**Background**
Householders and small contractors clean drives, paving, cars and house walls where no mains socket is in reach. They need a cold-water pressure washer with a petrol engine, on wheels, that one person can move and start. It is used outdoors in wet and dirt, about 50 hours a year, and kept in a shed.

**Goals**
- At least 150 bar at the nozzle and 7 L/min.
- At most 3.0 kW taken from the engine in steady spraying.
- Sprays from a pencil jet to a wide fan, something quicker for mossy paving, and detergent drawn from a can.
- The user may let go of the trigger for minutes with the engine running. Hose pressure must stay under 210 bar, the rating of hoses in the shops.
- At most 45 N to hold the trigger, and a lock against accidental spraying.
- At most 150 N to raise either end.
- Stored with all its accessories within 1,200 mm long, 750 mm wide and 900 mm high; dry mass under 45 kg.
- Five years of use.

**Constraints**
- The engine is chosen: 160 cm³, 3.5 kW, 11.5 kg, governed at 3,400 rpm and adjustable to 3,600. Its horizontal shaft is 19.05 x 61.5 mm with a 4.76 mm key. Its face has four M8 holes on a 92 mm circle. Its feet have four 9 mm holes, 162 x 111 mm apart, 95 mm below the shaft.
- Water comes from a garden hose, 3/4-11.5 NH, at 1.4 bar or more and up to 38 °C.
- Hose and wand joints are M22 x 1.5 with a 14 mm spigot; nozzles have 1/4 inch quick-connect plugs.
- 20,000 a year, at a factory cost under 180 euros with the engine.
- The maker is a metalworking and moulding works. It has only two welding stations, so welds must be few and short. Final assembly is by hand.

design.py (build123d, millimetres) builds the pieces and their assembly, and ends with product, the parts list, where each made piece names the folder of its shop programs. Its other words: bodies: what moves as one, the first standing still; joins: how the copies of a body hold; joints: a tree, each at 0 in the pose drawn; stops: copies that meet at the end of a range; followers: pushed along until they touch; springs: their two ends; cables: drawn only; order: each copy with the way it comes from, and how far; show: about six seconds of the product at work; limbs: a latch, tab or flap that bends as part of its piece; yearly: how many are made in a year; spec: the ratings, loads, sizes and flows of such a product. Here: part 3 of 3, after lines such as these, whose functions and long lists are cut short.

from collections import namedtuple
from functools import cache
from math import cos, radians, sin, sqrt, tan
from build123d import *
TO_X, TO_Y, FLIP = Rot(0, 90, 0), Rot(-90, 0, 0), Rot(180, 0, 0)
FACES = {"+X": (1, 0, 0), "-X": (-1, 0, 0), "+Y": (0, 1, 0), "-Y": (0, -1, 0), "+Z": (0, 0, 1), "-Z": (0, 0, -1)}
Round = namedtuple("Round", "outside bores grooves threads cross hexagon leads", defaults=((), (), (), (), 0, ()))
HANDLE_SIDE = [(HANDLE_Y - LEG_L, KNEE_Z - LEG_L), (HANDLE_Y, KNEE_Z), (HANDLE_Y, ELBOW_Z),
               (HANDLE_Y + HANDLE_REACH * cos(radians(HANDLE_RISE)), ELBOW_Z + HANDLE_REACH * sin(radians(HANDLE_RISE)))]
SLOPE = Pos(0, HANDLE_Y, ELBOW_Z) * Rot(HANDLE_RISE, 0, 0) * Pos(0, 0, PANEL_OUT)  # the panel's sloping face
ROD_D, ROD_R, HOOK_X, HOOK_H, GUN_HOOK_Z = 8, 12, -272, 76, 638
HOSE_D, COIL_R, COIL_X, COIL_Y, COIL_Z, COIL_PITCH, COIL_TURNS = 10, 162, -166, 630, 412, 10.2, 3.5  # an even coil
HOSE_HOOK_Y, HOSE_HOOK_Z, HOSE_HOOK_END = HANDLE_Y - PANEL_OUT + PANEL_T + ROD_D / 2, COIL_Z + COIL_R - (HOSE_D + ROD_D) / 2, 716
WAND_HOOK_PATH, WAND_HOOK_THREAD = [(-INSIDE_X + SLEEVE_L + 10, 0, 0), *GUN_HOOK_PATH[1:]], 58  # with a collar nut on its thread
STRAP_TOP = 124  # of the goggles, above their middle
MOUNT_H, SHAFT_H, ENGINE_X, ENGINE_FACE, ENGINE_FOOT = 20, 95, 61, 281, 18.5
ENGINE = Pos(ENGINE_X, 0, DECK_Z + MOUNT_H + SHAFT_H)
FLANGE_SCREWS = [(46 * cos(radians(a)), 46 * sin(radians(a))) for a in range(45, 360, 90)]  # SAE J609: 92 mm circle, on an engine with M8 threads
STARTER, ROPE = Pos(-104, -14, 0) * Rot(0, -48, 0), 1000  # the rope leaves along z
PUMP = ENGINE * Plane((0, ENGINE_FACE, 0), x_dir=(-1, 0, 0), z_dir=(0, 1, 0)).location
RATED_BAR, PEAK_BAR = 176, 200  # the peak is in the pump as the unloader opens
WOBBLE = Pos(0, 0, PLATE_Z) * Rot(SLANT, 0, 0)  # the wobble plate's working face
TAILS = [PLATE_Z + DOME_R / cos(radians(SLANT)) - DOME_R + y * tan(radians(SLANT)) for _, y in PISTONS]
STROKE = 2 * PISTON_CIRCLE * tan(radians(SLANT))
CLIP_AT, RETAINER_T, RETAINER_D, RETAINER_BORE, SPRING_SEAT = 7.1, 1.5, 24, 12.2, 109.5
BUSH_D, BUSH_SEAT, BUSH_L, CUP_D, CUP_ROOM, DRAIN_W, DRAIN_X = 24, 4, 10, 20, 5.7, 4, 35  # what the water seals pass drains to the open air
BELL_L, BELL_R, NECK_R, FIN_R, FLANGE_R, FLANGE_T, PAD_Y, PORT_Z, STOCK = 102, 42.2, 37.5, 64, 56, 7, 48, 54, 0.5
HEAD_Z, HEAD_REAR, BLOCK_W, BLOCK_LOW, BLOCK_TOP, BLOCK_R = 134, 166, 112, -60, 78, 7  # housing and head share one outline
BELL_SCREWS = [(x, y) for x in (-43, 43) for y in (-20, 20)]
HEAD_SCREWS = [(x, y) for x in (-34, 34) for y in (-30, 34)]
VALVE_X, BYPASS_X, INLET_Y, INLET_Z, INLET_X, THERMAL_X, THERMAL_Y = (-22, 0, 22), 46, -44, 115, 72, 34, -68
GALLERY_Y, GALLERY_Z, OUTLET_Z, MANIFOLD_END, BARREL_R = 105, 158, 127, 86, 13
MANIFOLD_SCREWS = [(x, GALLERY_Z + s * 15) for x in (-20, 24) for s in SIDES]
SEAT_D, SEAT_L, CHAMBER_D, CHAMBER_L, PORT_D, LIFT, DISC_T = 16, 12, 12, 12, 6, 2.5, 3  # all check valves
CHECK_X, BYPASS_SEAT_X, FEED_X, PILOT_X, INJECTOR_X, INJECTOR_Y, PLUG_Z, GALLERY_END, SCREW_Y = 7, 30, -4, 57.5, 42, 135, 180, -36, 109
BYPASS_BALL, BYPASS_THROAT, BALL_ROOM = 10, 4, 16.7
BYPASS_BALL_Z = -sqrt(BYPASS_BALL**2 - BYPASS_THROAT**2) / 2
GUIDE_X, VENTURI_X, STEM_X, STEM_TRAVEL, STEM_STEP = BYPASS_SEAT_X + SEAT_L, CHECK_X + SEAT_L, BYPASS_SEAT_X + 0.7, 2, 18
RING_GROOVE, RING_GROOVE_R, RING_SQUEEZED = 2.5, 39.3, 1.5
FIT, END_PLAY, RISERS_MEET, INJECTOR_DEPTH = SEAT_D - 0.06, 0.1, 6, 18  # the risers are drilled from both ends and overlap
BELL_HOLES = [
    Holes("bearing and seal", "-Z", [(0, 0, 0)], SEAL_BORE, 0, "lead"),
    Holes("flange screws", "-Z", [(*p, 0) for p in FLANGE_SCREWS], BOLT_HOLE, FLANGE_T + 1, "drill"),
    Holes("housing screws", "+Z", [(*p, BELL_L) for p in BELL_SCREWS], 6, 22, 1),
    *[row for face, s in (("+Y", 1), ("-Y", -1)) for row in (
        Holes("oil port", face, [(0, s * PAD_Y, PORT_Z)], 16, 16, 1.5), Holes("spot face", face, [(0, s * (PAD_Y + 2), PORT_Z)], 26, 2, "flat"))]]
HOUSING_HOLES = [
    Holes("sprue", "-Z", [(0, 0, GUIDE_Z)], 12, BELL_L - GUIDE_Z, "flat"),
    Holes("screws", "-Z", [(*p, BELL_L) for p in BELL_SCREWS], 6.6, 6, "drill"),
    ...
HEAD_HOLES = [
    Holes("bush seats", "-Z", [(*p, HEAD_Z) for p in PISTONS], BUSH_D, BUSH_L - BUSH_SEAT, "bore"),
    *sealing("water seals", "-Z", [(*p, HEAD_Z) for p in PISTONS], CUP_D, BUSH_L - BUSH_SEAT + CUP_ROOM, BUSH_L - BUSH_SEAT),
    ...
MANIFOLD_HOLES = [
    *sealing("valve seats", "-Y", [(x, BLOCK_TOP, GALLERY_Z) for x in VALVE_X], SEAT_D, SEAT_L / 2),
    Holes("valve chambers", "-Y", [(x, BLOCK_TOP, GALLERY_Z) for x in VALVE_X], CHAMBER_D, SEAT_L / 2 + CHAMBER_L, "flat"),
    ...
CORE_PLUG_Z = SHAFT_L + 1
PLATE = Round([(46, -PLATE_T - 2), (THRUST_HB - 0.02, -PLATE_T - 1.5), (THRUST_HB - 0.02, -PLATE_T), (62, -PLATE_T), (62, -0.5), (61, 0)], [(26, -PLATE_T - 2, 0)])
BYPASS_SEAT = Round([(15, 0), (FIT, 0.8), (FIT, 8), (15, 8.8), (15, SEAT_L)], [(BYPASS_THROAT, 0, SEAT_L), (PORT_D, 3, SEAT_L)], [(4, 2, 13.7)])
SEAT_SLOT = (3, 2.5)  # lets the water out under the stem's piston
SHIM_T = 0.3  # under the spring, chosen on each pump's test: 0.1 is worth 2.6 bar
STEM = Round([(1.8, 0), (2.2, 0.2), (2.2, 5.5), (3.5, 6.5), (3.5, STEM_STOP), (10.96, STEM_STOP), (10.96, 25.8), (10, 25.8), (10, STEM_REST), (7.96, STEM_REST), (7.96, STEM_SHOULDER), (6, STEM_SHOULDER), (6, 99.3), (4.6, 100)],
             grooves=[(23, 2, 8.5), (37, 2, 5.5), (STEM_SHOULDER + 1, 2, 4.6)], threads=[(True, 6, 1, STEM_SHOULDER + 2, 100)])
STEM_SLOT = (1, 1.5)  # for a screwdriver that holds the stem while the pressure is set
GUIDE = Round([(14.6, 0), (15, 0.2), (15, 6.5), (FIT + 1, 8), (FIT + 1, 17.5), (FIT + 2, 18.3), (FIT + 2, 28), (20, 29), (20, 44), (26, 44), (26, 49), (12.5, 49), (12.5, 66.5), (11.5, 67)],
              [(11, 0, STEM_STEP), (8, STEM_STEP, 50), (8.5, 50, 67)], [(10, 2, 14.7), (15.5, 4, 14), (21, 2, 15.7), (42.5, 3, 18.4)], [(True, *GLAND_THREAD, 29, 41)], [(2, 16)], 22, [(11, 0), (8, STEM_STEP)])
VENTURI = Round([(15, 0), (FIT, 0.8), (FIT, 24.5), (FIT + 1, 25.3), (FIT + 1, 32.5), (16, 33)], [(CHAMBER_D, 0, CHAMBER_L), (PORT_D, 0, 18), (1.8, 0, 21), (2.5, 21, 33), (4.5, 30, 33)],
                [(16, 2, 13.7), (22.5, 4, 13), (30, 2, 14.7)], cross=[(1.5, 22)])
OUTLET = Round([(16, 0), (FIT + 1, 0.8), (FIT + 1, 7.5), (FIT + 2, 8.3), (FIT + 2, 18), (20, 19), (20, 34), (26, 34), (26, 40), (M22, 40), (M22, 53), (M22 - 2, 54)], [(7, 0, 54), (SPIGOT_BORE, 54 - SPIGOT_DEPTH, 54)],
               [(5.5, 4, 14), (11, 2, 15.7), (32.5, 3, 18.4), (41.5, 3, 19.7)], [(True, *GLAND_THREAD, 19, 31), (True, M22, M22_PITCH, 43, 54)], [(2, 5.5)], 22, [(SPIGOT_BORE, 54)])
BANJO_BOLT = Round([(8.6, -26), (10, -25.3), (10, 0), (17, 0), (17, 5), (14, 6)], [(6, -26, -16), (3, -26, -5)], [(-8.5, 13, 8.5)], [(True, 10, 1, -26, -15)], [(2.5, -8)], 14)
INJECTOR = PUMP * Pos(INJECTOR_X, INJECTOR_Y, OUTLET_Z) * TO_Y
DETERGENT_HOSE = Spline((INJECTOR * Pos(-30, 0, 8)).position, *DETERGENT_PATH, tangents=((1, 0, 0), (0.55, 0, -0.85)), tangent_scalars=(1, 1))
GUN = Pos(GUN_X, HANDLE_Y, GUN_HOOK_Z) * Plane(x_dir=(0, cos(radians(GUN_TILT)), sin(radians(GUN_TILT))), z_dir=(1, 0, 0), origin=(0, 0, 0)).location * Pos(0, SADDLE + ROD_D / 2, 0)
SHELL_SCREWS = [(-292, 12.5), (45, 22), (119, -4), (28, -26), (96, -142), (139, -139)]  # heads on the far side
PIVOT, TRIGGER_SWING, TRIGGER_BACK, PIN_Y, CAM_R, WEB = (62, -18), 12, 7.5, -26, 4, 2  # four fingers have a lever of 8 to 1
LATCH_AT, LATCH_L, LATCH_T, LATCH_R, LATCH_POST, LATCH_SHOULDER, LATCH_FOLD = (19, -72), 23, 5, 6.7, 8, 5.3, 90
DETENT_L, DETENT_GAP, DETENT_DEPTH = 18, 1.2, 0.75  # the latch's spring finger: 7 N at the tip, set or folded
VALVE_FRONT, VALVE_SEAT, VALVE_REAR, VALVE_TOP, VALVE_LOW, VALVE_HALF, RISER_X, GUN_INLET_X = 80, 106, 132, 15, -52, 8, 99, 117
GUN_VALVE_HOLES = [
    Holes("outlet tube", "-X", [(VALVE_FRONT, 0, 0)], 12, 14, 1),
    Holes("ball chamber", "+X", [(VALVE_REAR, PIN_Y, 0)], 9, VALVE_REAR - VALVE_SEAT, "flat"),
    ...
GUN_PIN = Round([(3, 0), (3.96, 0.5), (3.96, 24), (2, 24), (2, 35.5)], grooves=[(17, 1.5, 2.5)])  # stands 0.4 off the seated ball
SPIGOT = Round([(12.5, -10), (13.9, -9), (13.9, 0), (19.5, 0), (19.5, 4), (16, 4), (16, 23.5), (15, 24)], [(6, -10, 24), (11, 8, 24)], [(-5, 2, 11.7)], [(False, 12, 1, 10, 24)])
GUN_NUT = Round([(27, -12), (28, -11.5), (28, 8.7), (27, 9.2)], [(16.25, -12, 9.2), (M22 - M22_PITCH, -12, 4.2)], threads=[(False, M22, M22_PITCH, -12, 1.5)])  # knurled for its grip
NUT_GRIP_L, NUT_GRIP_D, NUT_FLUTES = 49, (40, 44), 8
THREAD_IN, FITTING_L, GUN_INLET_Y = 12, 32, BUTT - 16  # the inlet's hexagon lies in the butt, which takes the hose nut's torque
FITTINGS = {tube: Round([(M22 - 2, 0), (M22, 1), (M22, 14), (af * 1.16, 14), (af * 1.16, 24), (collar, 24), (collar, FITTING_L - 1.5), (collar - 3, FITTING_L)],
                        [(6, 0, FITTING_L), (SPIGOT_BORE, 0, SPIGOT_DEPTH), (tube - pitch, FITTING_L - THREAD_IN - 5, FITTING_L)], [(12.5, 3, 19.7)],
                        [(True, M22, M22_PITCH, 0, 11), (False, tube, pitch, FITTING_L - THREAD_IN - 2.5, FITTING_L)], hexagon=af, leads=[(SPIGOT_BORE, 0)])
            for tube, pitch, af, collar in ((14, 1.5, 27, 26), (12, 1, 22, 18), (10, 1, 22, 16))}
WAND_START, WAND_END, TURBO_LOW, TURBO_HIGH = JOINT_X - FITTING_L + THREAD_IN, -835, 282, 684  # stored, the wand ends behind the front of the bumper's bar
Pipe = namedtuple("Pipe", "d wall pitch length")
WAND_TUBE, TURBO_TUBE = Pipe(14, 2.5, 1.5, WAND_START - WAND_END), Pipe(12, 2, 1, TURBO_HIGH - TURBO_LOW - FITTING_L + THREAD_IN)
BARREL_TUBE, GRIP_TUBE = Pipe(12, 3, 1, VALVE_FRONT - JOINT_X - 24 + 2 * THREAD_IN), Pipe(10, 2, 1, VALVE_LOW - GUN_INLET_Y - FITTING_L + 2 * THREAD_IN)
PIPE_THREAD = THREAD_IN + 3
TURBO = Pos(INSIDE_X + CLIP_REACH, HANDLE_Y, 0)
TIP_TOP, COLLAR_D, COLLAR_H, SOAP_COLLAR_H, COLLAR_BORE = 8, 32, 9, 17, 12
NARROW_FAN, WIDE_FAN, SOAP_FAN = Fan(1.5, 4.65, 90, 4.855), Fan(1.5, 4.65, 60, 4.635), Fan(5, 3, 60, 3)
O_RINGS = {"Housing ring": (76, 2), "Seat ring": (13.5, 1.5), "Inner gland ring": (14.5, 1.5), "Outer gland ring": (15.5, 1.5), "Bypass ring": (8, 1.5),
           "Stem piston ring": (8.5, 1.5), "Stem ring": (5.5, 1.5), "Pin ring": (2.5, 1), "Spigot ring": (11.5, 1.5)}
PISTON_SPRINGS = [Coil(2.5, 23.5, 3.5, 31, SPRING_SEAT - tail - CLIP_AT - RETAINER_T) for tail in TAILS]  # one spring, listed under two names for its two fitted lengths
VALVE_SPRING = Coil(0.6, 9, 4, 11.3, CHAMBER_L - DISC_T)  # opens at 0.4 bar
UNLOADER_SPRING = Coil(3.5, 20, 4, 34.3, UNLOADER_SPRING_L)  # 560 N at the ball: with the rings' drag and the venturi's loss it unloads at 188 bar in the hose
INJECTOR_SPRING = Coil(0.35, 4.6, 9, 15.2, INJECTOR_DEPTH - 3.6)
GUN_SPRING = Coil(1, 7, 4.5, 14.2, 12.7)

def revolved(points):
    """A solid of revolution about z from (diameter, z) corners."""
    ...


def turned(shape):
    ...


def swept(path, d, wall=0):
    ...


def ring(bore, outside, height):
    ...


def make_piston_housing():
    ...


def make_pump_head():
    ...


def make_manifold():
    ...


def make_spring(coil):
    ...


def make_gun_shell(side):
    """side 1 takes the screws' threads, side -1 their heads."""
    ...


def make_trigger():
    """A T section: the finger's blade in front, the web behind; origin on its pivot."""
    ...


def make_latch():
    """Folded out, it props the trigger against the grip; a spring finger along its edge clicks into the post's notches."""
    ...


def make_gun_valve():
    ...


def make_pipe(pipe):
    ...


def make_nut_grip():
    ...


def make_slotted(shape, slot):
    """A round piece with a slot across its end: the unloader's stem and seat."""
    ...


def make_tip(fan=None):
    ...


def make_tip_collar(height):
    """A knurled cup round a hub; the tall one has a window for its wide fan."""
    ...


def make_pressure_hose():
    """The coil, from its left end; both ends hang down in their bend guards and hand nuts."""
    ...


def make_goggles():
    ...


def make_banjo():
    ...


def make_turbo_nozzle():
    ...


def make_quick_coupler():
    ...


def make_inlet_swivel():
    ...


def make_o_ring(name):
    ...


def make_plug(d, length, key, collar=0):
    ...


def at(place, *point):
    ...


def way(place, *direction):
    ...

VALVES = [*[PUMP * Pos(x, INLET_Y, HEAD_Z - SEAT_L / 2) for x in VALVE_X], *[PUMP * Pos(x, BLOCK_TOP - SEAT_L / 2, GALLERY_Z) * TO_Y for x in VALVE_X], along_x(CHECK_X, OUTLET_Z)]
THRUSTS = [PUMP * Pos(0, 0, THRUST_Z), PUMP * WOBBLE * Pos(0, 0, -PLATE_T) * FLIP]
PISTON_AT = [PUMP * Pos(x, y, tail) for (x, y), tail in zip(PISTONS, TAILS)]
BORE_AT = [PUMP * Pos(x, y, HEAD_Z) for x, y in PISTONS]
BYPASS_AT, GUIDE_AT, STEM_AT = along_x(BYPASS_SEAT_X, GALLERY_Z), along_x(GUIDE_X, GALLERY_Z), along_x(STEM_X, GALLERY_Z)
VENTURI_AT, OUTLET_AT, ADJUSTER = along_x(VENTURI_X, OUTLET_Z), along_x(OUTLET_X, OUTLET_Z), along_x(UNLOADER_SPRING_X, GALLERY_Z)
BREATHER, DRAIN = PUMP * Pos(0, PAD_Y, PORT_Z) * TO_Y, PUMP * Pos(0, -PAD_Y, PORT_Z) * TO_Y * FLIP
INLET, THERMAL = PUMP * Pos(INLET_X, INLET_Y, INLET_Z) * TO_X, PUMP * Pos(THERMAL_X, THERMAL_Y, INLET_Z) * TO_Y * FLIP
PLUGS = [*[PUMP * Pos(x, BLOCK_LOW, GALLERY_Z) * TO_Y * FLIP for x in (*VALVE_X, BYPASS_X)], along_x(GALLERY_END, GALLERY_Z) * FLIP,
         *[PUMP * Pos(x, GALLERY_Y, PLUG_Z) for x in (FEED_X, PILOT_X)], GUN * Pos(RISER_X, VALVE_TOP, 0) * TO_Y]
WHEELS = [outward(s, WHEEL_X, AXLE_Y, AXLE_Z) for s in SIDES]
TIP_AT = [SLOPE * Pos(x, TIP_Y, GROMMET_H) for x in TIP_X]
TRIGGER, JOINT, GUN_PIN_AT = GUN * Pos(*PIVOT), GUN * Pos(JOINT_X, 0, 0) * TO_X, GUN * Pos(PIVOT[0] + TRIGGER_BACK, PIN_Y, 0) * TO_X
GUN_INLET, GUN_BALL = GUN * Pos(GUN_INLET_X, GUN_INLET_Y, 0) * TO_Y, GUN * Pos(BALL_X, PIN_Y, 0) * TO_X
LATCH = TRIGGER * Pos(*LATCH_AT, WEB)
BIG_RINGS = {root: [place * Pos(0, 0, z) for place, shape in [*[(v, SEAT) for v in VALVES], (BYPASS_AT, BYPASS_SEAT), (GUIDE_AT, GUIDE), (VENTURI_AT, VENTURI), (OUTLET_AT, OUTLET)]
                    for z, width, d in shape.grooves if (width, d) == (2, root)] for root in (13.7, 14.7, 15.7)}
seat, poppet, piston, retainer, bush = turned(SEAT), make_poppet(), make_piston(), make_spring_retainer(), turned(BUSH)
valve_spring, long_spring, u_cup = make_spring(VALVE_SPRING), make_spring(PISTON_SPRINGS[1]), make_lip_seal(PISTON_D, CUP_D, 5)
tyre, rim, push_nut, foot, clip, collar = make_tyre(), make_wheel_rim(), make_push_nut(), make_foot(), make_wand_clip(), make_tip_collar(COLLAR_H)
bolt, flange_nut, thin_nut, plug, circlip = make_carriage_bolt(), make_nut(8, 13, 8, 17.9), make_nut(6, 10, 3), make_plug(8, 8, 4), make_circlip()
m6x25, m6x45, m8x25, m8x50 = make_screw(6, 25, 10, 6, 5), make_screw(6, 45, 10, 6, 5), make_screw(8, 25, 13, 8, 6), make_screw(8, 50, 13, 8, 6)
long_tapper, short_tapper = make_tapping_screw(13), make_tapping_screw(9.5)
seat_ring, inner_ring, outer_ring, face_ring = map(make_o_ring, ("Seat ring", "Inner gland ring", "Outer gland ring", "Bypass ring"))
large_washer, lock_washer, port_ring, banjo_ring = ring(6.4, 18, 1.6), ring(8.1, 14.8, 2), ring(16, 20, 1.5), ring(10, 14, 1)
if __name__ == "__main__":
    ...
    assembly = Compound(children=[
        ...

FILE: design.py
        PUMP * Pos(0, 0, CORE_PLUG_Z) * revolved([(0, 0), (25.1, 0), (25.1, 5), (23, 5), (23, 1), (0, 1)]),  # Core plug-1

        PUMP * WOBBLE * turned(PLATE),  # Wobble plate-1
        *[place * piston for place in PISTON_AT],  # Piston
        *[place * Pos(0, 0, CLIP_AT - 1.1) * circlip for place in PISTON_AT],  # Circlip
        *[place * Pos(0, 0, CLIP_AT) * retainer for place in PISTON_AT],  # Spring retainer
        PISTON_AT[0] * Pos(0, 0, CLIP_AT + RETAINER_T) * make_spring(PISTON_SPRINGS[0]),  # Top piston spring-1
        *[place * Pos(0, 0, CLIP_AT + RETAINER_T) * long_spring for place in PISTON_AT[1:]],  # Piston spring
        PUMP * Pos(0, 0, BELL_L + RING_SQUEEZED / 2) * make_o_ring("Housing ring"),  # Housing ring-1
        PUMP * make_piston_housing(),  # Piston housing-1
        *[PUMP * Pos(*p, BELL_L + 5) * m6x25 for p in BELL_SCREWS],  # Housing screw
        *[place * Pos(0, 0, -BUSH_SEAT - 0.05) * FLIP * u_cup for place in BORE_AT],  # Oil seal
        *[place * Pos(0, 0, -BUSH_SEAT) * bush for place in BORE_AT],  # Seal bush
        *[place * Pos(0, 0, BUSH_L - BUSH_SEAT) * u_cup for place in BORE_AT],  # Water seal
        PUMP * make_pump_head(),  # Pump head-1
        *[PUMP * Pos(*p, HEAD_REAR) * m8x50 for p in HEAD_SCREWS],  # Head screw
        *[place * seat for place in VALVES],  # Valve seat
        BYPASS_AT * make_slotted(BYPASS_SEAT, SEAT_SLOT),  # Bypass seat-1
        *[place * Pos(0, 0, SEAT_L) * poppet for place in VALVES],  # Poppet
        *[place * valve_spring for place in (*[v * Pos(0, 0, SEAT_L + DISC_T) for v in VALVES], BYPASS_AT * Pos(0, 0, -BALL_ROOM))],  # Valve spring
        *[place * seat_ring for place in BIG_RINGS[13.7]],  # Seat ring
        *[place * inner_ring for place in BIG_RINGS[14.7]],  # Inner gland ring
        *[place * outer_ring for place in BIG_RINGS[15.7]],  # Outer gland ring
        *[PUMP * place * face_ring for place in (Pos(BYPASS_X, INLET_Y, HEAD_Z + 0.575), Pos(BYPASS_X, BLOCK_TOP - 0.575, GALLERY_Z) * TO_Y)],  # Bypass ring
        *[place * plug for place in PLUGS],  # Port plug
        PUMP * make_manifold(),  # Manifold-1
        *[PUMP * Pos(x, SCREW_Y, z) * TO_Y * m6x45 for x, z in MANIFOLD_SCREWS],  # Manifold screw
        BYPASS_AT * Pos(0, 0, BYPASS_BALL_Z) * Sphere(BYPASS_BALL / 2),  # Bypass ball-1
        GUIDE_AT * turned(GUIDE),  # Unloader guide-1

        STEM_AT * make_slotted(STEM, STEM_SLOT),  # Unloader stem-1
        STEM_AT * Pos(0, 0, STEM.grooves[0][0]) * make_o_ring("Stem piston ring"),  # Stem piston ring-1
        STEM_AT * Pos(0, 0, STEM.grooves[1][0]) * make_o_ring("Stem ring"),  # Stem ring-1
        ADJUSTER * Pos(0, 0, -SHIM_T) * ring(13, 19, SHIM_T),  # Unloader shim-1
        ADJUSTER * make_spring(UNLOADER_SPRING),  # Unloader spring-1
        ADJUSTER * Pos(0, 0, UNLOADER_SPRING.fitted) * large_washer,  # Spring washer-1
        *[ADJUSTER * Pos(0, 0, UNLOADER_SPRING.fitted + 1.6 + 3 * k) * thin_nut for k in (0, 1)],  # Adjusting nut
        VENTURI_AT * turned(VENTURI),  # Venturi-1
        OUTLET_AT * turned(OUTLET),  # Outlet fitting-1
        INJECTOR * Pos(0, 0, -INJECTOR_DEPTH) * make_spring(INJECTOR_SPRING),  # Injector spring-1
        INJECTOR * Pos(0, 0, -2) * Sphere(2.5),  # Injector ball-1
        *[INJECTOR * Pos(0, 0, z) * banjo_ring for z in (0, 15)],  # Banjo ring
        INJECTOR * Pos(0, 0, 1) * make_banjo(),  # Banjo-1
        INJECTOR * Pos(0, 0, 16) * turned(BANJO_BOLT),  # Banjo bolt-1
        Pos() * swept(DETERGENT_HOSE, 12, 2.5),  # Detergent hose-1
        Plane(DETERGENT_HOSE @ 1, z_dir=DETERGENT_HOSE % 1).location * turned(Round([(6.6, -10), (8.4, -5), (7.6, -5), (7.6, 0), (24, 0), (26, 1), (26, 32), (24, 33)], grooves=[(z, 1, 24.5) for z in range(4, 31, 3)])),  # Detergent filter-1
        INLET * make_inlet_swivel(),  # Inlet swivel-1
        THERMAL * turned(Round([(12.5, -9), (14, -8), (14, 0), (22, 0), (22, 8), (18, 8), (18, 30), (10, 32)], [(4, 24, 32)], hexagon=19)),  # Thermal valve-1
        *[place * port_ring for place in (BREATHER, DRAIN)],  # Port ring
        DRAIN * Pos(0, 0, 1.5) * make_plug(16, 12, 8, 21),  # Oil plug-1
        BREATHER * Pos(0, 0, 1.5) * turned(Round([(16, -11), (16, 0), (24, 0), (24, 6), (21, 6), (21, 106), (34, 108), (34, 136), (22, 137), (22, 146), (24, 146), (24, 152), (22, 153)], [(8, -11, 146), (14, 151, 153)])),  # Breather-1
        GUN * make_gun_shell(1),  # Right gun shell-1
        GUN * make_gun_shell(-1),  # Left gun shell-1
        *[GUN * Pos(*p, -3) * FLIP * long_tapper for p in SHELL_SCREWS],  # Shell screw
        GUN * make_gun_valve(),  # Gun valve-1
        GUN_PIN_AT * turned(GUN_PIN),  # Valve pin-1
        GUN_PIN_AT * Pos(0, 0, GUN_PIN.grooves[0][0]) * make_o_ring("Pin ring"),  # Pin ring-1
        GUN_BALL * Sphere(3.5),  # Gun ball-1
        GUN * Pos(VALVE_REAR - 8 - GUN_SPRING.fitted, PIN_Y, 0) * TO_X * make_spring(GUN_SPRING),  # Gun spring-1
        GUN * Pos(VALVE_REAR, PIN_Y, 0) * TO_X * make_plug(10, 8, 5),  # Gun plug-1
        TRIGGER * make_trigger(),  # Trigger-1
        TRIGGER * Pos(0, 0, -12) * turned(Round([(3.2, 0), (4, 0.4), (4, 23.6), (3.2, 24)])),  # Trigger pin-1
        LATCH * make_latch(),  # Latch-1
        LATCH * Pos(0, 0, LATCH_SHOULDER) * ring(3.7, 11, 0.8),  # Latch washer-1
        LATCH * Pos(0, 0, LATCH_SHOULDER + 0.8) * short_tapper,  # Latch screw-1
        JOINT * Pos(0, 0, 24 - THREAD_IN) * make_pipe(BARREL_TUBE),  # Barrel tube-1
        GUN_INLET * Pos(0, 0, FITTING_L - THREAD_IN) * make_pipe(GRIP_TUBE),  # Grip tube-1
        GUN_INLET * turned(FITTINGS[10]),  # Gun inlet-1
        JOINT * turned(SPIGOT),  # Spigot-1
        JOINT * Pos(0, 0, SPIGOT.grooves[0][0]) * make_o_ring("Spigot ring"),  # Spigot ring-1
        JOINT * Pos(0, 0, -0.2) * turned(GUN_NUT),  # Gun nut-1
        JOINT * Pos(0, 0, -12.2) * Rot(0, 0, 180 / NUT_FLUTES) * make_nut_grip(),  # Nut grip-1
        JOINT * FLIP * turned(FITTINGS[14]),  # Wand fitting-1
        GUN * Pos(WAND_END, 0, 0) * TO_X * make_pipe(WAND_TUBE),  # Wand tube-1
        GUN * Pos(WAND_END + THREAD_IN - 40, 0, 0) * TO_X * make_quick_coupler(),  # Quick coupler-1
        TURBO * Pos(0, 0, TURBO_LOW) * turned(FITTINGS[12]),  # Turbo fitting-1
        TURBO * Pos(0, 0, TURBO_HIGH - TURBO_TUBE.length) * make_pipe(TURBO_TUBE),  # Turbo tube-1
        TURBO * Pos(0, 0, TURBO_HIGH - THREAD_IN) * make_turbo_nozzle(),  # Turbo nozzle-1
        TIP_AT[0] * make_tip(SOAP_FAN),  # Detergent tip-1
        TIP_AT[1] * make_tip(WIDE_FAN),  # Wide tip-1
        TIP_AT[2] * make_tip(NARROW_FAN),  # Narrow tip-1
        TIP_AT[3] * make_tip(),  # Jet tip-1
        TIP_AT[0] * make_tip_collar(SOAP_COLLAR_H),  # Black collar-1
        TIP_AT[1] * collar,  # White collar-1
        TIP_AT[2] * collar,  # Yellow collar-1
        TIP_AT[3] * collar,  # Red collar-1
        Plane((COIL_X, COIL_Y, COIL_Z), x_dir=(-1, 0, 0), z_dir=(0, 1, 0)).location * make_pressure_hose(),  # Pressure hose-1
        Pos(COIL_X + 21, HOSE_HOOK_END - 24, HOSE_HOOK_Z + ROD_D / 2 - STRAP_TOP) * make_goggles(),  # Goggles-1
    ])


# ---- The product
def made(name, material, finish, threads=(), folder=None, **more):
    return {name: {"folder": folder or name.lower().replace(" ", "_"), "material": material, "finish": finish, **({"threads": list(threads)} if threads else {}), **more}}


def bought(name, sold_as, material=None, finish=None, grams=None, threads=(), **more):
    entry = {"bought": sold_as, "material": material, "finish": finish, "grams": grams, "threads": list(threads), **more}
    return {name: {key: value for key, value in entry.items() if value}}


def thread(male, d, pitch, start, end):
    return {"male": male, "d": d, "pitch": pitch, "from": [0, 0, start], "to": [0, 0, end]}


def threads_of(piece):
    if isinstance(piece, Round):
        return [thread(*row) for row in piece.threads]
    if isinstance(piece, Pipe):
        return [thread(True, piece.d, piece.pitch, start, start + PIPE_THREAD) for start in (0, piece.length - PIPE_THREAD)]
    return [{"male": False, "d": row.d, "pitch": row.kind, "from": list(p), "to": list(Vector(p) - Vector(FACES[row.face]) * row.depth)}
            for row in piece if not isinstance(row.kind, str) for p in row.mouths]


def copies(name, *numbers):
    return [f"{name}-{n}" for n in numbers]


def put(names, direction=None, travel=40, **more):
    """One step of assembly: the copies come in along a direction, or along a place's z."""
    names = [name if name[-1].isdigit() or name[0] == "@" else name + "-1" for name in ([names] if isinstance(names, str) else names)]
    direction = way(direction) if isinstance(direction, Location) else direction
    return {"put": names, **({"from": list(direction), "travel": travel} if direction else {}), **more}


def group(name, *steps):
    return {"group": name, "steps": list(steps)}


def rings_on(name, *rings):
    return [put(name), put(rings, in_place="opened")]


def valve_in(n, direction):
    """Spring, poppet and the seat with its two rings go into their pocket."""
    return [put(f"Valve spring-{n}", direction, 100), put(f"Poppet-{n}", direction, 100), group(f"seat {n}", *rings_on(f"Valve seat-{n}", *copies("Seat ring", 2 * n - 1, 2 * n))), put(f"@seat {n}", direction, 100)]


def slide(name, place, travel, on="frame", **more):
    return {"name": name, "type": "slide", "on": on, "moves": name, "at": at(place), "axis": way(place), "range": list(travel), **more}


def hinge(name, place, on="frame", **more):
    return {"name": name, "type": "hinge", "on": on, "moves": name, "at": at(place), "axis": way(place), **more}


def spring(name, place, coil, first, second):
    return {"copy": name, "from": [first, at(place)], "to": [second, at(place, 0, 0, coil.fitted)]}


def running(turns, seconds, **more):
    """The shaft turns while the pistons keep the wobble plate from spinning."""
    return {"move": {"crank": 360 * turns, "wobble": -360 * turns, "front cage": 180 * turns, "rear cage": -180 * turns, **more}, "seconds": seconds}


MOTOR, WHEEL, MOUNT = "small petrol engine 160 cc, overhead cam, 3.5 kW, shaft 19.05 mm", "pneumatic wheel 3.00-4, 260 x 80, plain bush 16", "rubber buffer mount 30 x 20 M8, stud 20 mm and tapped hole"
BRASS, STAINLESS, NYLON, NBR, PAINT, ZINC = "brass C360", "stainless steel 303", "PA6-GF30", "rubber NBR", "black paint", "zinc steel"
ENGINE_PARTS = {"Engine block": ("cast aluminium", "aluminium", 8045), "Fan cover": ("PP", "#c0281e plastic", 450), "Recoil starter": ("pressed steel", PAINT, 650),
                "Starter grip": ("PP", "black plastic", 30), "Fuel tank": ("HDPE", "black plastic", 450), "Fuel cap": ("acetal (POM)", "dark grey plastic", 50),
                "Air cleaner": ("PP", "black plastic", 300), "Valve cover": ("pressed steel", ZINC, 150), "Plug lead": ("bakelite", "black plastic", 50),
                "Silencer": ("pressed steel", "dark grey paint", 950), "Engine controls": ("pressed steel", ZINC, 120), "Engine shaft": ("forged steel", "steel", 255)}
THRUST_PARTS = {"Thrust housing washer": 51.8, "Thrust balls": 35, "Thrust shaft washer": 53.2}
TIP_PAIRS = [("Detergent tip", "Black collar"), ("Wide tip", "White collar"), ("Narrow tip", "Yellow collar"), ("Jet tip", "Red collar")]
VALVE_NAMES = [*[f"{kind} valve {n}" for kind in ("inlet", "outlet") for n in (1, 2, 3)], "check valve"]
TUBE_ENDS = {"Barrel": ("Spigot", "Gun valve"), "Grip": ("Gun inlet", "Gun valve"), "Wand": ("Quick coupler", "Wand fitting"), "Turbo": ("Turbo fitting", "Turbo nozzle")}
SEALED = {"Pump bell": copies("Housing screw", 1, 2, 3, 4), "Piston housing": ["Inlet swivel-1", "Thermal valve-1"], "Pump head": copies("Port plug", 1, 2, 3, 4),
          "Manifold": [*copies("Port plug", 5, 6, 7), "Banjo bolt-1", "Outlet fitting-1", "Unloader guide-1"], "Gun valve": ["Port plug-8", "Gun plug-1"]}
VALVE_ROOFS = 3 * ["Pump head-1"] + 3 * ["Manifold-1"] + ["Venturi-1"]
FRONT, REAR, ABOVE, BELOW, LEFT, RIGHT = (0, -1, 0), (0, 1, 0), (0, 0, 1), (0, 0, -1), (-1, 0, 0), (1, 0, 0)
MUZZLE, BREECH, GUN_UP, GUN_DOWN = way(GUN, -1, 0, 0), way(GUN, 1, 0, 0), way(GUN, 0, 1, 0), way(GUN, 0, -1, 0)
THREE, FOUR = (1, 2, 3), (1, 2, 3, 4)
PIN_TRAVEL = (PIVOT[1] - PIN_Y) * sin(radians(TRIGGER_SWING)) - (TRIGGER_BACK - CAM_R) * (1 - cos(radians(TRIGGER_SWING)))

product = {
    "name": "Petrol pressure washer",
    "yearly": 20000,
    "pieces": {
        **made("Base", "steel DC01", PAINT), **made("Panel", "steel DC01", PAINT), **made("Handle", "mild steel S235", PAINT), **made("Bumper", "mild steel S235", PAINT),
        **made("Gun hook", "mild steel S235", PAINT), **made("Hose hook", "mild steel S235", PAINT), **made("Axle", "mild steel S235", ZINC),
        **made("Wand hook", "mild steel S235", ZINC, [{"male": True, "d": ROD_D, "pitch": 1.25, "from": WAND_HOOK_PATH[0], "to": [WAND_HOOK_PATH[0][0] - WAND_HOOK_THREAD, 0, 0]}]),
        **made("Sleeve", "mild steel S235", PAINT), **made("Corner angle", "mild steel S235", PAINT),
        **made("Foot", "rubber EPDM", "black rubber"), **made("Wand clip", "stainless spring steel 301", "stainless steel", flexible=True),
        **made("Pump bell", "aluminium A380", "aluminium", threads_of(BELL_HOLES)), **made("Piston housing", "aluminium A380", "aluminium", threads_of(HOUSING_HOLES)),
        **made("Pump head", "aluminium 6061-T6", "aluminium", threads_of(HEAD_HOLES)), **made("Manifold", "aluminium 6061-T6", "aluminium", threads_of(MANIFOLD_HOLES)),
        **made("Wobble hub", "steel C45", "steel"), **made("Wobble plate", "bearing steel 100Cr6", "ground steel"), **made("Piston", "stainless steel 420", "ground steel"),
        **made("Spring retainer", "steel DC01", ZINC), **made("Seal bush", BRASS, "brass"), **made("Valve seat", STAINLESS, "stainless steel"), **made("Poppet", "acetal (POM)", "white plastic"),
        **made("Top piston spring", "spring steel", "steel"), **made("Piston spring", "spring steel", "steel"), **made("Unloader spring", "spring steel", ZINC),
        **{k: v for name in ("Valve spring", "Injector spring", "Gun spring") for k, v in made(name, "stainless steel 304", "stainless steel").items()},
        **made("Bypass seat", "stainless steel 420", "ground steel"),
        **made("Unloader guide", BRASS, "brass", threads_of(GUIDE)), **made("Unloader stem", STAINLESS, "stainless steel", threads_of(STEM)), **made("Venturi", BRASS, "brass"),
        **made("Outlet fitting", BRASS, "brass", threads_of(OUTLET)), **made("Banjo bolt", BRASS, "brass", threads_of(BANJO_BOLT)),
        **made("Right gun shell", NYLON, "black plastic"), **made("Left gun shell", NYLON, "black plastic"), **made("Trigger", NYLON, "#c0281e plastic"), **made("Latch", NYLON, "black plastic"),
        **made("Gun valve", "brass CW617N", "brass", threads_of(GUN_VALVE_HOLES)), **made("Valve pin", STAINLESS, "stainless steel"), **made("Nut grip", "PP", "black plastic"),
        **made("Spigot", BRASS, "brass", threads_of(SPIGOT)), **made("Gun nut", BRASS, "brass", threads_of(GUN_NUT)),
        **made("Gun inlet", BRASS, "brass", threads_of(FITTINGS[10])), **made("Turbo fitting", BRASS, "brass", threads_of(FITTINGS[12])), **made("Wand fitting", BRASS, "brass", threads_of(FITTINGS[14])),
        **{k: v for name, pipe in (("Barrel tube", BARREL_TUBE), ("Grip tube", GRIP_TUBE), ("Wand tube", WAND_TUBE), ("Turbo tube", TURBO_TUBE))
           for k, v in made(name, "stainless steel 304", "stainless steel", threads_of(pipe)).items()},
        **{k: v for name, _ in TIP_PAIRS for k, v in made(name, "stainless steel 420", "stainless steel").items()},
        **made("Black collar", "PP", "black plastic"), **{k: v for c in ("White", "Yellow", "Red") for k, v in made(f"{c} collar", "PP", f"{c.lower()} plastic", folder="tip_collar").items()},
        **{k: v for name, sheet in ENGINE_PARTS.items() for k, v in bought(name, MOTOR, *sheet).items()},
        **bought("Engine block", MOTOR, *ENGINE_PARTS["Engine block"], [{"male": False, "d": 8, "pitch": 1.25, "from": [x, ENGINE_FACE - 18, z], "to": [x, ENGINE_FACE, z]} for x, z in FLANGE_SCREWS]),
        **bought("Wheel rim", WHEEL, "mild steel S235", "light grey paint", 700), **bought("Tyre", WHEEL, "rubber", "black rubber", 950),

        **bought("Mount lower plate", MOUNT, ZINC, ZINC, 18, [thread(True, 8, 1.25, -20, 0)]), **bought("Mount upper plate", MOUNT, ZINC, ZINC, 13, [thread(False, 8, 1.25, MOUNT_H - 7, MOUNT_H)]),
        **bought("Mount rubber", MOUNT, "rubber CR", "black rubber", 13),

        **bought("Engine bolt", "hex flange bolt M8 x 25, class 8.8, zinc plated, DIN 6921, serrated", ZINC, ZINC, 18, [thread(True, 8, 1.25, -25, 0)]),
        **bought("Carriage bolt", "carriage bolt M8 x 50, DIN 603, class 4.6, zinc plated", ZINC, ZINC, 23, [thread(True, 8, 1.25, -50, -28)]),
        **{k: v for name in ("Flange nut", "Mount nut") for k, v in bought(name, "serrated flange nut M8, DIN 6923", ZINC, ZINC, 8, [thread(False, 8, 1.25, 0, 8)]).items()},
        **bought("Hook collar nut", "ISO4035 M8"), **bought("Adjusting nut", "ISO4035 M6"), **bought("Trigger pin", "ISO2338 4x24"),
        **bought("Pump screw", "ISO4762 M8x25"), **bought("Head screw", "ISO4762 M8x50"), **bought("Housing screw", "ISO4762 M6x25"), **bought("Manifold screw", "ISO4762 M6x45"),
        **bought("Shell screw", "TAPPING 3.5x13"), **bought("Clip screw", "TAPPING 3.5x9.5"), **bought("Latch screw", "TAPPING 3.5x9.5"),
        **bought("Latch washer", "large washer M3.5, 3.7 x 11 x 0.8", ZINC, ZINC, 0.5),
        **bought("Foot washer", "large washer M6, 6.4 x 18 x 1.6", ZINC, ZINC, 3), **bought("Spring washer", "large washer M6, 6.4 x 18 x 1.6", ZINC, ZINC, 3),
        **bought("Unloader shim", f"shim ring DIN 988 13 x 19 x {SHIM_T}, stainless", "stainless steel 304", "stainless steel", 0.4),
        **bought("Lock washer", "spring lock washer M8, DIN 127 B", "spring steel", ZINC, 2), **bought("Foot screw", "ISO4762 M6x16"), **bought("Foot nut", "ISO7040 M6"),
        **bought("Push nut", "push-on axle cap 16 mm", "spring steel", ZINC, 6, flexible=True), **bought("Circlip", "DIN6799 9"),
        **bought("Hook cap", "soft end cap 8 x 44", "TPE", "black rubber", 3), **bought("Grommet", "rubber grommet for a 19 mm hole, bore 11.4", "rubber EPDM", "black rubber", 4),
        **bought("Handle plug", "ribbed tube insert 32 x 1.5", "LDPE", "black plastic", 4, flexible=True), **bought("Bumper plug", "ribbed tube insert 38 x 1.5", "LDPE", "black plastic", 5, flexible=True),
        **bought("Key", "square parallel key 3/16 inch x 45", "steel C45", "steel", 8), **bought("Core plug", "cup plug DIN 443 25 mm", ZINC, ZINC, 6),
        **bought("Bearing outer ring", "ball bearing 6906, 30 x 47 x 9", "bearing steel", "steel", 30), **bought("Bearing inner ring", "ball bearing 6906, 30 x 47 x 9", "bearing steel", "steel", 15),
        **{k: v for name, grams in THRUST_PARTS.items() for k, v in bought(name, "thrust ball bearing 51109, 45 x 65 x 14", "bearing steel 100Cr6", "ground steel", grams).items()},
        **bought("Shaft seal", "radial oil seal 30 x 47 x 7, NBR, spring-loaded lip", NBR, "black rubber", 15), **bought("Oil seal", "rod seal 12 x 20 x 5, NBR u-cup", NBR, "black rubber", 1),
        **bought("Water seal", "plunger seal 12 x 20 x 5, fabric-backed NBR u-cup, 250 bar", NBR, "black rubber", 1),
        **{k: v for name, (bore, cord) in O_RINGS.items() for k, v in bought(name, f"ORING {bore}x{cord}", NBR + " 90 Shore").items()},
        **bought("Bypass ball", "BALL 10", "stainless steel 420"), **bought("Gun ball", "BALL 7", "stainless steel 420"), **bought("Injector ball", "BALL 5", "stainless steel 420"),
        **bought("Port plug", "taper screw plug DIN906 M8x1, stainless", "stainless steel 304", "stainless steel", 2, [thread(True, 8, 1, -8, 0)]),
        **bought("Gun plug", "taper screw plug DIN906 M10x1, stainless", "stainless steel 304", "stainless steel", 4, [thread(True, 10, 1, -8, 0)]),
        **bought("Oil plug", "screw plug DIN908 M16x1.5, hexagon socket 8", ZINC, ZINC, 22, [thread(True, 16, 1.5, -12, 0)]),
        **bought("Port ring", "sealing ring DIN 7603 16 x 20 x 1.5", "aluminium", "aluminium", 0.5), **bought("Banjo ring", "sealing ring DIN 7603 10 x 14 x 1", "aluminium", "aluminium", 0.2),
        **bought("Breather", "oil breather with expansion chamber, M16x1.5", "PA6", "black plastic", 45, [thread(True, 16, 1.5, -11, 0)]),
        **bought("Thermal valve", "thermal relief valve 60 C, M14x1.5", "brass", "brass", 60, [thread(True, 14, 1.5, -9, 0)]),
        **bought("Inlet swivel", "garden hose swivel 3/4-11.5 NH with screen, M18x1.5", "brass", "brass", 90, [thread(True, 18, 1.5, -10, 0), thread(False, 27, 2.209, 15, 27)]),
        **bought("Banjo", "banjo hose tail, eye 10, hose 7", "brass", "brass", 35), **bought("Detergent hose", "soft suction hose 7 x 12", "TPE", "light grey rubber", 55, flexible=True),
        **bought("Detergent filter", "suction strainer with hose tail 7", "PP", "dark grey plastic", 12),
        **bought("Quick coupler", "quick coupler 1/4 inch, M14x1.5 female, 280 bar", "brass", "brass", 70, [thread(False, 14, 1.5, 27, 40)]),
        **bought("Turbo nozzle", "rotary nozzle 030, brass inlet M12x1 female, 200 bar", NYLON, "black plastic", 110, [thread(False, 12, 1, 0, 13)]),
        **bought("Pressure hose", "pressure washer hose DN6 x 7.6 m, 2 x M22x1.5 hand nuts, 210 bar", "rubber", "black rubber", 1000, flexible=True),
        **bought("Goggles", "safety goggles with strap", "PVC", "clear", 70, flexible=True)},
    "bodies": {
        "frame": ["Base-1"],  # with the gun's hand nut, the fuel cap and the engine's levers, which stay as set
        **{f"{side} wheel": [f"Wheel rim-{n}", f"Tyre-{n}"] for n, side in ((1, "left"), (2, "right"))},
        "starter": ["Starter grip-1"],
        "crank": ["Engine shaft-1", "Key-1", "Wobble hub-1", "Core plug-1", "Bearing inner ring-1", *copies("Thrust shaft washer", 1, 2)],
        "wobble": ["Wobble plate-1", "Thrust housing washer-2"], "front cage": ["Thrust balls-1"], "rear cage": ["Thrust balls-2"],
        **{f"piston {n}": [f"Piston-{n}", f"Circlip-{n}", f"Spring retainer-{n}"] for n in THREE},
        **{name: [f"Poppet-{n}"] for n, name in enumerate(VALVE_NAMES, 1)},
        "unloader": ["Unloader stem-1", "Stem piston ring-1", "Stem ring-1", "Spring washer-1", "Adjusting nut-1", "Adjusting nut-2"],
        "bypass": ["Bypass ball-1"], "injector": ["Injector ball-1"],
        "trigger": ["Trigger-1", "Latch washer-1", "Latch screw-1"], "latch": ["Latch-1"], "valve pin": ["Valve pin-1", "Pin ring-1"], "gun ball": ["Gun ball-1"]},
    "joins": [
        *[[name, "Handle-1", "weld"] for name in ("Panel-1", "Gun hook-1")], ["Hose hook-1", "Panel-1", "weld"], *[[f"Corner angle-{n}", "Base-1", "weld"] for n in (1, 2)],  # MIG
        *[[name, f"{tube}-1", "weld"] for tube, numbers in (("Bumper", (*FOUR, 9)), ("Handle", (5, 6, 7, 8))) for name in copies("Sleeve", *numbers)],
        *[[f"Hook cap-{n}", f"{name} hook-1", "press"] for n, name in enumerate(("Wand", "Gun", "Hose"), 1)],
        *[[f"{tube} plug-{n}", f"{tube}-1", "press"] for tube in ("Handle", "Bumper") for n in (1, 2)],
        *[[f"Push nut-{n}", "Axle-1", "press"] for n in (1, 2)], *[[f"Wand clip-{n}", "Turbo tube-1", "clamp"] for n in (1, 2)],
        *[[f"Circlip-{n}", f"Piston-{n}", "snap"] for n in THREE], *[[f"Grommet-{n}", "Panel-1", "press"] for n in FOUR],  # a grommet is squeezed in and holds by its groove
        ["Bearing outer ring-1", "Pump bell-1", "press"], ["Shaft seal-1", "Pump bell-1", "press"], ["Core plug-1", "Wobble hub-1", "press"],
        ["Gun nut-1", "Nut grip-1", "press"], ["Detergent hose-1", "Banjo-1", "press"], ["Detergent filter-1", "Detergent hose-1", "press"],  # on a knurl and on barbs
        *[join for n, (tip, collar) in enumerate(TIP_PAIRS, 1) for join in ([f"{tip}-1", f"{collar}-1", "press"], [f"{tip}-1", f"Grommet-{n}", "press"])],
        *[[f"{tube} tube-1", f"{end}-1", "glue"] for tube, ends in TUBE_ENDS.items() for end in ends],  # anaerobic sealant, which also locks the threads
        *[[name, f"{body}-1", "glue"] for body, names in SEALED.items() for name in names],
        ["Right gun shell-1", "Gun hook-1", "rests"], ["Wand tube-1", "Wand hook-1", "rests"],  # gun and wand lie on both hooks as one thing
        ["Pressure hose-1", "Hose hook-1", "rests"], ["Goggles-1", "Hose hook-1", "rests"]],
    "joints": [
        hinge("left wheel", WHEELS[0] * FLIP), hinge("right wheel", WHEELS[1]),
        slide("starter", ENGINE * STARTER, (0, ROPE), comes_out=True, holds_by="hand"),  # it leaves its guide but stays on its rope, which ends its travel and winds it back
        hinge("crank", PUMP), hinge("wobble", PUMP * WOBBLE, "crank"), hinge("front cage", THRUSTS[0]), hinge("rear cage", THRUSTS[1], "crank"),
        *[slide(f"piston {n}", place, (min(TAILS[0] - STROKE - tail, 0) - 0.05, TAILS[0] - tail + 0.05)) for n, (place, tail) in enumerate(zip(PISTON_AT, TAILS), 1)],
        *[slide(name, place * Pos(0, 0, SEAT_L), (0, LIFT), holds_by="load") for name, place in zip(VALVE_NAMES, VALVES)],
        slide("unloader", STEM_AT * FLIP, (0, STEM_TRAVEL), holds_by="load"), slide("bypass", BYPASS_AT * Pos(0, 0, BYPASS_BALL_Z) * FLIP, (0, STEM_TRAVEL)),
        slide("injector", INJECTOR * Pos(0, 0, -2) * FLIP, (0, 2), holds_by="load"),  # no stop: suction and spring balance about here
        hinge("trigger", TRIGGER, range=[0, TRIGGER_SWING], after={"latch": LATCH_FOLD}, holds_by="hand"),
        hinge("latch", LATCH, "trigger", range=[0, LATCH_FOLD], holds_by=["Latch-1", "Trigger-1"]),
        slide("valve pin", GUN_PIN_AT, (0, PIN_TRAVEL + 0.5)), slide("gun ball", GUN_BALL, (0, PIN_TRAVEL + 0.5))],
    "stops": [
        *[{"joint": name, "at": end, "between": [f"Poppet-{n}", other]} for n, (name, roof) in enumerate(zip(VALVE_NAMES, VALVE_ROOFS), 1) for end, other in ((0, f"Valve seat-{n}"), (LIFT, roof))],
        {"joint": "unloader", "at": 0, "between": ["Unloader stem-1", "Unloader guide-1"]}, {"joint": "unloader", "at": STEM_TRAVEL, "between": ["Unloader stem-1", "Bypass seat-1"]},
        *[{"joint": "trigger", "at": end, "between": ["Trigger-1", "Right gun shell-1"]} for end in (0, TRIGGER_SWING)],
        *[{"joint": "latch", "at": end, "between": ["Latch-1", "Trigger-1"]} for end in (0, LATCH_FOLD)]],
    "limbs": [{"name": "detent", "of": "Latch-1", "box": [[-2, LATCH_POST / 2 - DETENT_DEPTH - 0.1, -1], [DETENT_L, LATCH_R + 1, LATCH_T + 1]],
               "at": at(LATCH, DETENT_L, (LATCH_POST / 2 + LATCH_R) / 2, LATCH_T / 2), "axis": way(LATCH, 0, 0, -1), "range": [0, 2.6]}],
    "followers": [
        {"joint": "detent", "between": ["Latch-1", "Trigger-1"], "toward": -1},
        *[{"joint": f"piston {n}", "between": [f"Piston-{n}", "Wobble plate-1"], "toward": -1} for n in THREE],
        {"joint": "bypass", "between": ["Bypass ball-1", "Unloader stem-1"], "toward": -1},
        {"joint": "valve pin", "between": ["Valve pin-1", "Trigger-1"], "toward": -1}, {"joint": "gun ball", "between": ["Gun ball-1", "Valve pin-1"], "toward": -1}],  # once the ball is seated, pin and trigger have 0.4 of free play
    "springs": [
        *[spring(name, place * Pos(0, 0, CLIP_AT + RETAINER_T), coil, f"piston {n}", "frame")
          for n, name, place, coil in zip(THREE, ("Top piston spring-1", "Piston spring-1", "Piston spring-2"), PISTON_AT, PISTON_SPRINGS)],
        *[spring(f"Valve spring-{n}", place * Pos(0, 0, SEAT_L + DISC_T), VALVE_SPRING, name, "frame") for n, (name, place) in enumerate(zip(VALVE_NAMES, VALVES), 1)],
        spring("Valve spring-8", BYPASS_AT * Pos(0, 0, -BALL_ROOM), VALVE_SPRING, "frame", "bypass"), spring("Unloader spring-1", ADJUSTER, UNLOADER_SPRING, "frame", "unloader"),
        spring("Injector spring-1", INJECTOR * Pos(0, 0, -INJECTOR_DEPTH), INJECTOR_SPRING, "frame", "injector"),
        spring("Gun spring-1", GUN * Pos(VALVE_REAR - 8 - GUN_SPRING.fitted, PIN_Y, 0) * TO_X, GUN_SPRING, "gun ball", "frame")],
    "cables": [{"d": 4, "finish": "white plastic", "through": [["frame", at(ENGINE * STARTER, 0, 0, -10), way(STARTER)], ["starter", at(ENGINE * STARTER, 0, 0, -6), way(STARTER)]]}],
    "order": [
        put("Base"), put(copies("Corner angle", 1, 2), path=[[0, -100, 0], [0, 0, -200]]),
        put(copies("Foot", 1, 2), BELOW), put(copies("Foot washer", 1, 2), BELOW), put(copies("Foot screw", 1, 2), BELOW), put(copies("Foot nut", 1, 2), path=[[0, 0, 12], [0, -600, 0]]),
        group("bumper", put("Bumper"), put(copies("Sleeve", 1, 2, 9), LEFT), put(copies("Sleeve", 3, 4), RIGHT), put(copies("Bumper plug", 1, 2), REAR)), put("@bumper", FRONT, 150),
        *[step for n, side in ((0, LEFT), (2, RIGHT)) for step in (put(copies("Carriage bolt", n + 1, n + 2), side, 60), put(copies("Flange nut", n + 1, n + 2), path=[[-20 * side[0], 0, 0], [0, 0, -220]]))],
        put("Axle", RIGHT, 650), *[step for n, side in ((1, LEFT), (2, RIGHT)) for step in (put([f"Wheel rim-{n}", f"Tyre-{n}"], side, 100), put(f"Push nut-{n}", side))],
        group("wand hook", put("Wand hook"), put("Hook collar nut", RIGHT, 60)), put("@wand hook", LEFT, 60), put("Flange nut-9", RIGHT),
        *[put([f"Mount {part}-{n}" for part in ("lower plate", "rubber", "upper plate")], ABOVE) for n in FOUR], put(copies("Mount nut", *FOUR), BELOW),
        group("hub", put("Wobble hub"), put("Core plug", REAR), put(list(THRUST_PARTS), FRONT), put([f"{name}-2" for name in THRUST_PARTS], PUMP * WOBBLE), put("Wobble plate", PUMP * WOBBLE)),
        *[group(f"piston {n}", put(f"Piston-{n}"), put(f"Circlip-{n}", RIGHT, 20), put(f"Spring retainer-{n}", REAR, 80)) for n in THREE],
        group("housing", put("Piston housing"), put(copies("Oil seal", *THREE), REAR), put(copies("Seal bush", *THREE), REAR), put("Housing ring", FRONT),
              put(["Top piston spring-1", "Piston spring-1", "Piston spring-2"], FRONT), *[put(f"@piston {n}", FRONT, 80) for n in THREE]),
        group("head", put("Pump head"), put(copies("Port plug", *FOUR), BELOW), put(copies("Water seal", *THREE), FRONT), put("Bypass ring-1", FRONT), put("Bypass ring-2", ABOVE),
              *[step for n in THREE for step in valve_in(n, FRONT)]),
        group("stem", put("Unloader stem"), put(["Stem piston ring", "Stem ring"], in_place="opened")),
        group("unloader", *rings_on("Unloader guide", "Inner gland ring-1", "Outer gland ring-1"), put("@stem", RIGHT, 100), put("Unloader shim", LEFT), put("Unloader spring", LEFT), put("Spring washer", LEFT), put("Adjusting nut-1", LEFT), put("Adjusting nut-2", LEFT)),
        group("bypass seat", *rings_on("Bypass seat", "Seat ring-15")), group("check seat", *rings_on("Valve seat-7", *copies("Seat ring", 13, 14))), group("outlet", *rings_on("Outlet fitting", "Outer gland ring-2")),
        group("venturi", *rings_on("Venturi", "Seat ring-16", "Inner gland ring-2"), put("Valve spring-7", RIGHT), put("Poppet-7", RIGHT)),
        group("manifold", put("Manifold"), put("Port plug-5", RIGHT), put(copies("Port plug", 6, 7), REAR),
              put("Valve spring-8", LEFT, 100), put("Bypass ball", LEFT, 100), *[put(name, LEFT, 100) for name in ("@bypass seat", "@unloader", "@check seat", "@venturi", "@outlet")],
              *[put(name, ABOVE) for name in ("Injector spring", "Injector ball", "Banjo ring-1", "Banjo", "Banjo ring-2", "Banjo bolt")], *[step for n in (4, 5, 6) for step in valve_in(n, BELOW)]),
        group("pump", put("Pump bell"), put(["Bearing outer ring", "Bearing inner ring"], FRONT), put("Shaft seal", FRONT), put("@hub", REAR, 100),
              put("@housing", REAR, 60), put(copies("Housing screw", *FOUR), REAR, 60), put("@head", REAR), put(copies("Head screw", *FOUR), REAR, 60),
              put("@manifold", ABOVE), put(copies("Manifold screw", *FOUR), ABOVE, 60), put("Inlet swivel", LEFT), put("Thermal valve", BELOW),
              put("Port ring-1", ABOVE), put("Breather", ABOVE), put("Port ring-2", BELOW), put("Oil plug", BELOW)),
        group("power unit", put(list(ENGINE_PARTS)), put("Key", LEFT, 10), put("@pump", REAR, 60),
              *[put(f"{name}-{n}", path=[[0, 30, 0], [-2 * x, 0, 2 * z]]) for n, (x, z) in enumerate(FLANGE_SCREWS, 1) for name in ("Lock washer", "Pump screw")]),
        put("@power unit", ABOVE, 420), *[put(copies("Engine bolt", n, n + 1), path=[[0, 0, 25.5], [x, 0, 0]]) for n, x in ((1, -250), (3, 250))],
        put("Detergent hose", in_place="threaded"), put("Detergent filter", DETERGENT_HOSE % 1),  # the limp hose is pushed on its barb, then looped
        group("handle", put("Handle"), put(copies("Sleeve", 5, 6), LEFT), put(copies("Sleeve", 7, 8), RIGHT), put("Panel", FRONT), put("Gun hook", LEFT), put("Hose hook", REAR),
              put(copies("Handle plug", 1, 2), (0, -sqrt(0.5), -sqrt(0.5)))),
        put("@handle", (0, sqrt(0.5), sqrt(0.5)), 220),
        *[step for n, side, inner in ((4, LEFT, RIGHT), (6, RIGHT, LEFT)) for step in (put(copies("Carriage bolt", n + 1, n + 2), side, 60), put(copies("Flange nut", n + 1, n + 2), inner))],
        put(copies("Hook cap", *THREE), ABOVE, 50), put(copies("Wand clip", 1, 2), RIGHT), put(copies("Clip screw", 1, 2), path=[[15, 0, 0], [0, 0, 30]]), put(copies("Grommet", *FOUR), SLOPE),
        *[step for tip, collar in TIP_PAIRS for step in (group(tip, put(collar), put(tip, SLOPE * FLIP)), put("@" + tip, SLOPE))],
        group("turbo wand", put("Turbo tube"), put("Turbo fitting", BELOW), put("Turbo nozzle", ABOVE)), put("@turbo wand", RIGHT),
        put("Pressure hose", in_place="wound"), put("Goggles", in_place="threaded"),  # the coiled hose and the strap are bent over the hook by hand
        group("pin", put("Valve pin"), put("Pin ring", in_place="opened")), group("trigger", put("Trigger"), put("Latch", RIGHT), put("Latch washer", RIGHT), put("Latch screw", RIGHT)),
        group("nose", put("Spigot"), put("Spigot ring", in_place="opened")), group("hand nut", put("Nut grip"), put("Gun nut", MUZZLE)),
        group("valve", put("Gun valve"), put("Port plug-8", GUN_UP), put("Gun ball", BREECH), put("Gun spring", BREECH), put("Gun plug", BREECH), put("@pin", MUZZLE),
              put("Barrel tube", MUZZLE), put("Grip tube", GUN_DOWN), put("Gun inlet", GUN_DOWN), put("@hand nut", MUZZLE, 60), put("@nose", MUZZLE)),
        group("wand", put("Wand tube"), put("Wand fitting", BREECH), put("Quick coupler", MUZZLE)),
        group("gun", put("Right gun shell"), put("Trigger pin", LEFT), put("@valve", LEFT), put("@trigger", LEFT), put("Left gun shell", LEFT),
              put(copies("Shell screw", *range(1, len(SHELL_SCREWS) + 1)), LEFT), put("@wand", MUZZLE)),
        put("@gun", GUN_UP, 260)],
    "show": [
        {"move": {"latch": LATCH_FOLD}, "seconds": 0.6}, {"move": {"trigger": TRIGGER_SWING}, "seconds": 0.6}, running(2, 0.9, starter=ROPE / 2), running(4, 0.7, starter=0),
        {**running(9, 2), "steady": True}, running(11, 1.2, trigger=0, unloader=STEM_TRAVEL)],

    "spec": {
        "size": [1040, 645, 800], "grams": 39000,
        "mates": [["Outlet fitting-1", "M22x1.5"], ["Gun inlet-1", "M22x1.5"], ["Turbo fitting-1", "M22x1.5"]],
        "loads": [*[{"in": f"{name}-1", "bar": PEAK_BAR} for name in ("Pump head", "Manifold", "Outlet fitting", "Gun valve", "Barrel tube", "Grip tube", "Wand tube", "Turbo tube")],
                  {"joint": "crank", "newton_metres": 8.4}, {"joint": "trigger", "newtons": 250},
                  {"on": "Handle-1", "newtons": 150, "way": list(ABOVE), "at": [0, *HANDLE_SIDE[-1]]}, {"on": "Hose hook-1", "newtons": 30, "way": list(BELOW)}],
        "flows": [
            {"of": "water", "bar": RATED_BAR, "in": at(INLET, 0, 0, 5), "out": at(OUTLET_AT, 0, 0, 40), "open": dict.fromkeys(VALVE_NAMES, LIFT), "shut": dict.fromkeys(VALVE_NAMES, 0), "bore": 2},
            {"of": "water", "bar": RATED_BAR, "in": at(GUN, GUN_INLET_X, VALVE_LOW + 4, 0), "out": at(GUN, VALVE_FRONT + 4, 0, 0), "bore": 2,
             "open": {"latch": LATCH_FOLD, "trigger": TRIGGER_SWING, "valve pin": PIN_TRAVEL, "gun ball": PIN_TRAVEL - 0.35}, "shut": {"trigger": 0, "valve pin": 0, "gun ball": 0}}]},
}
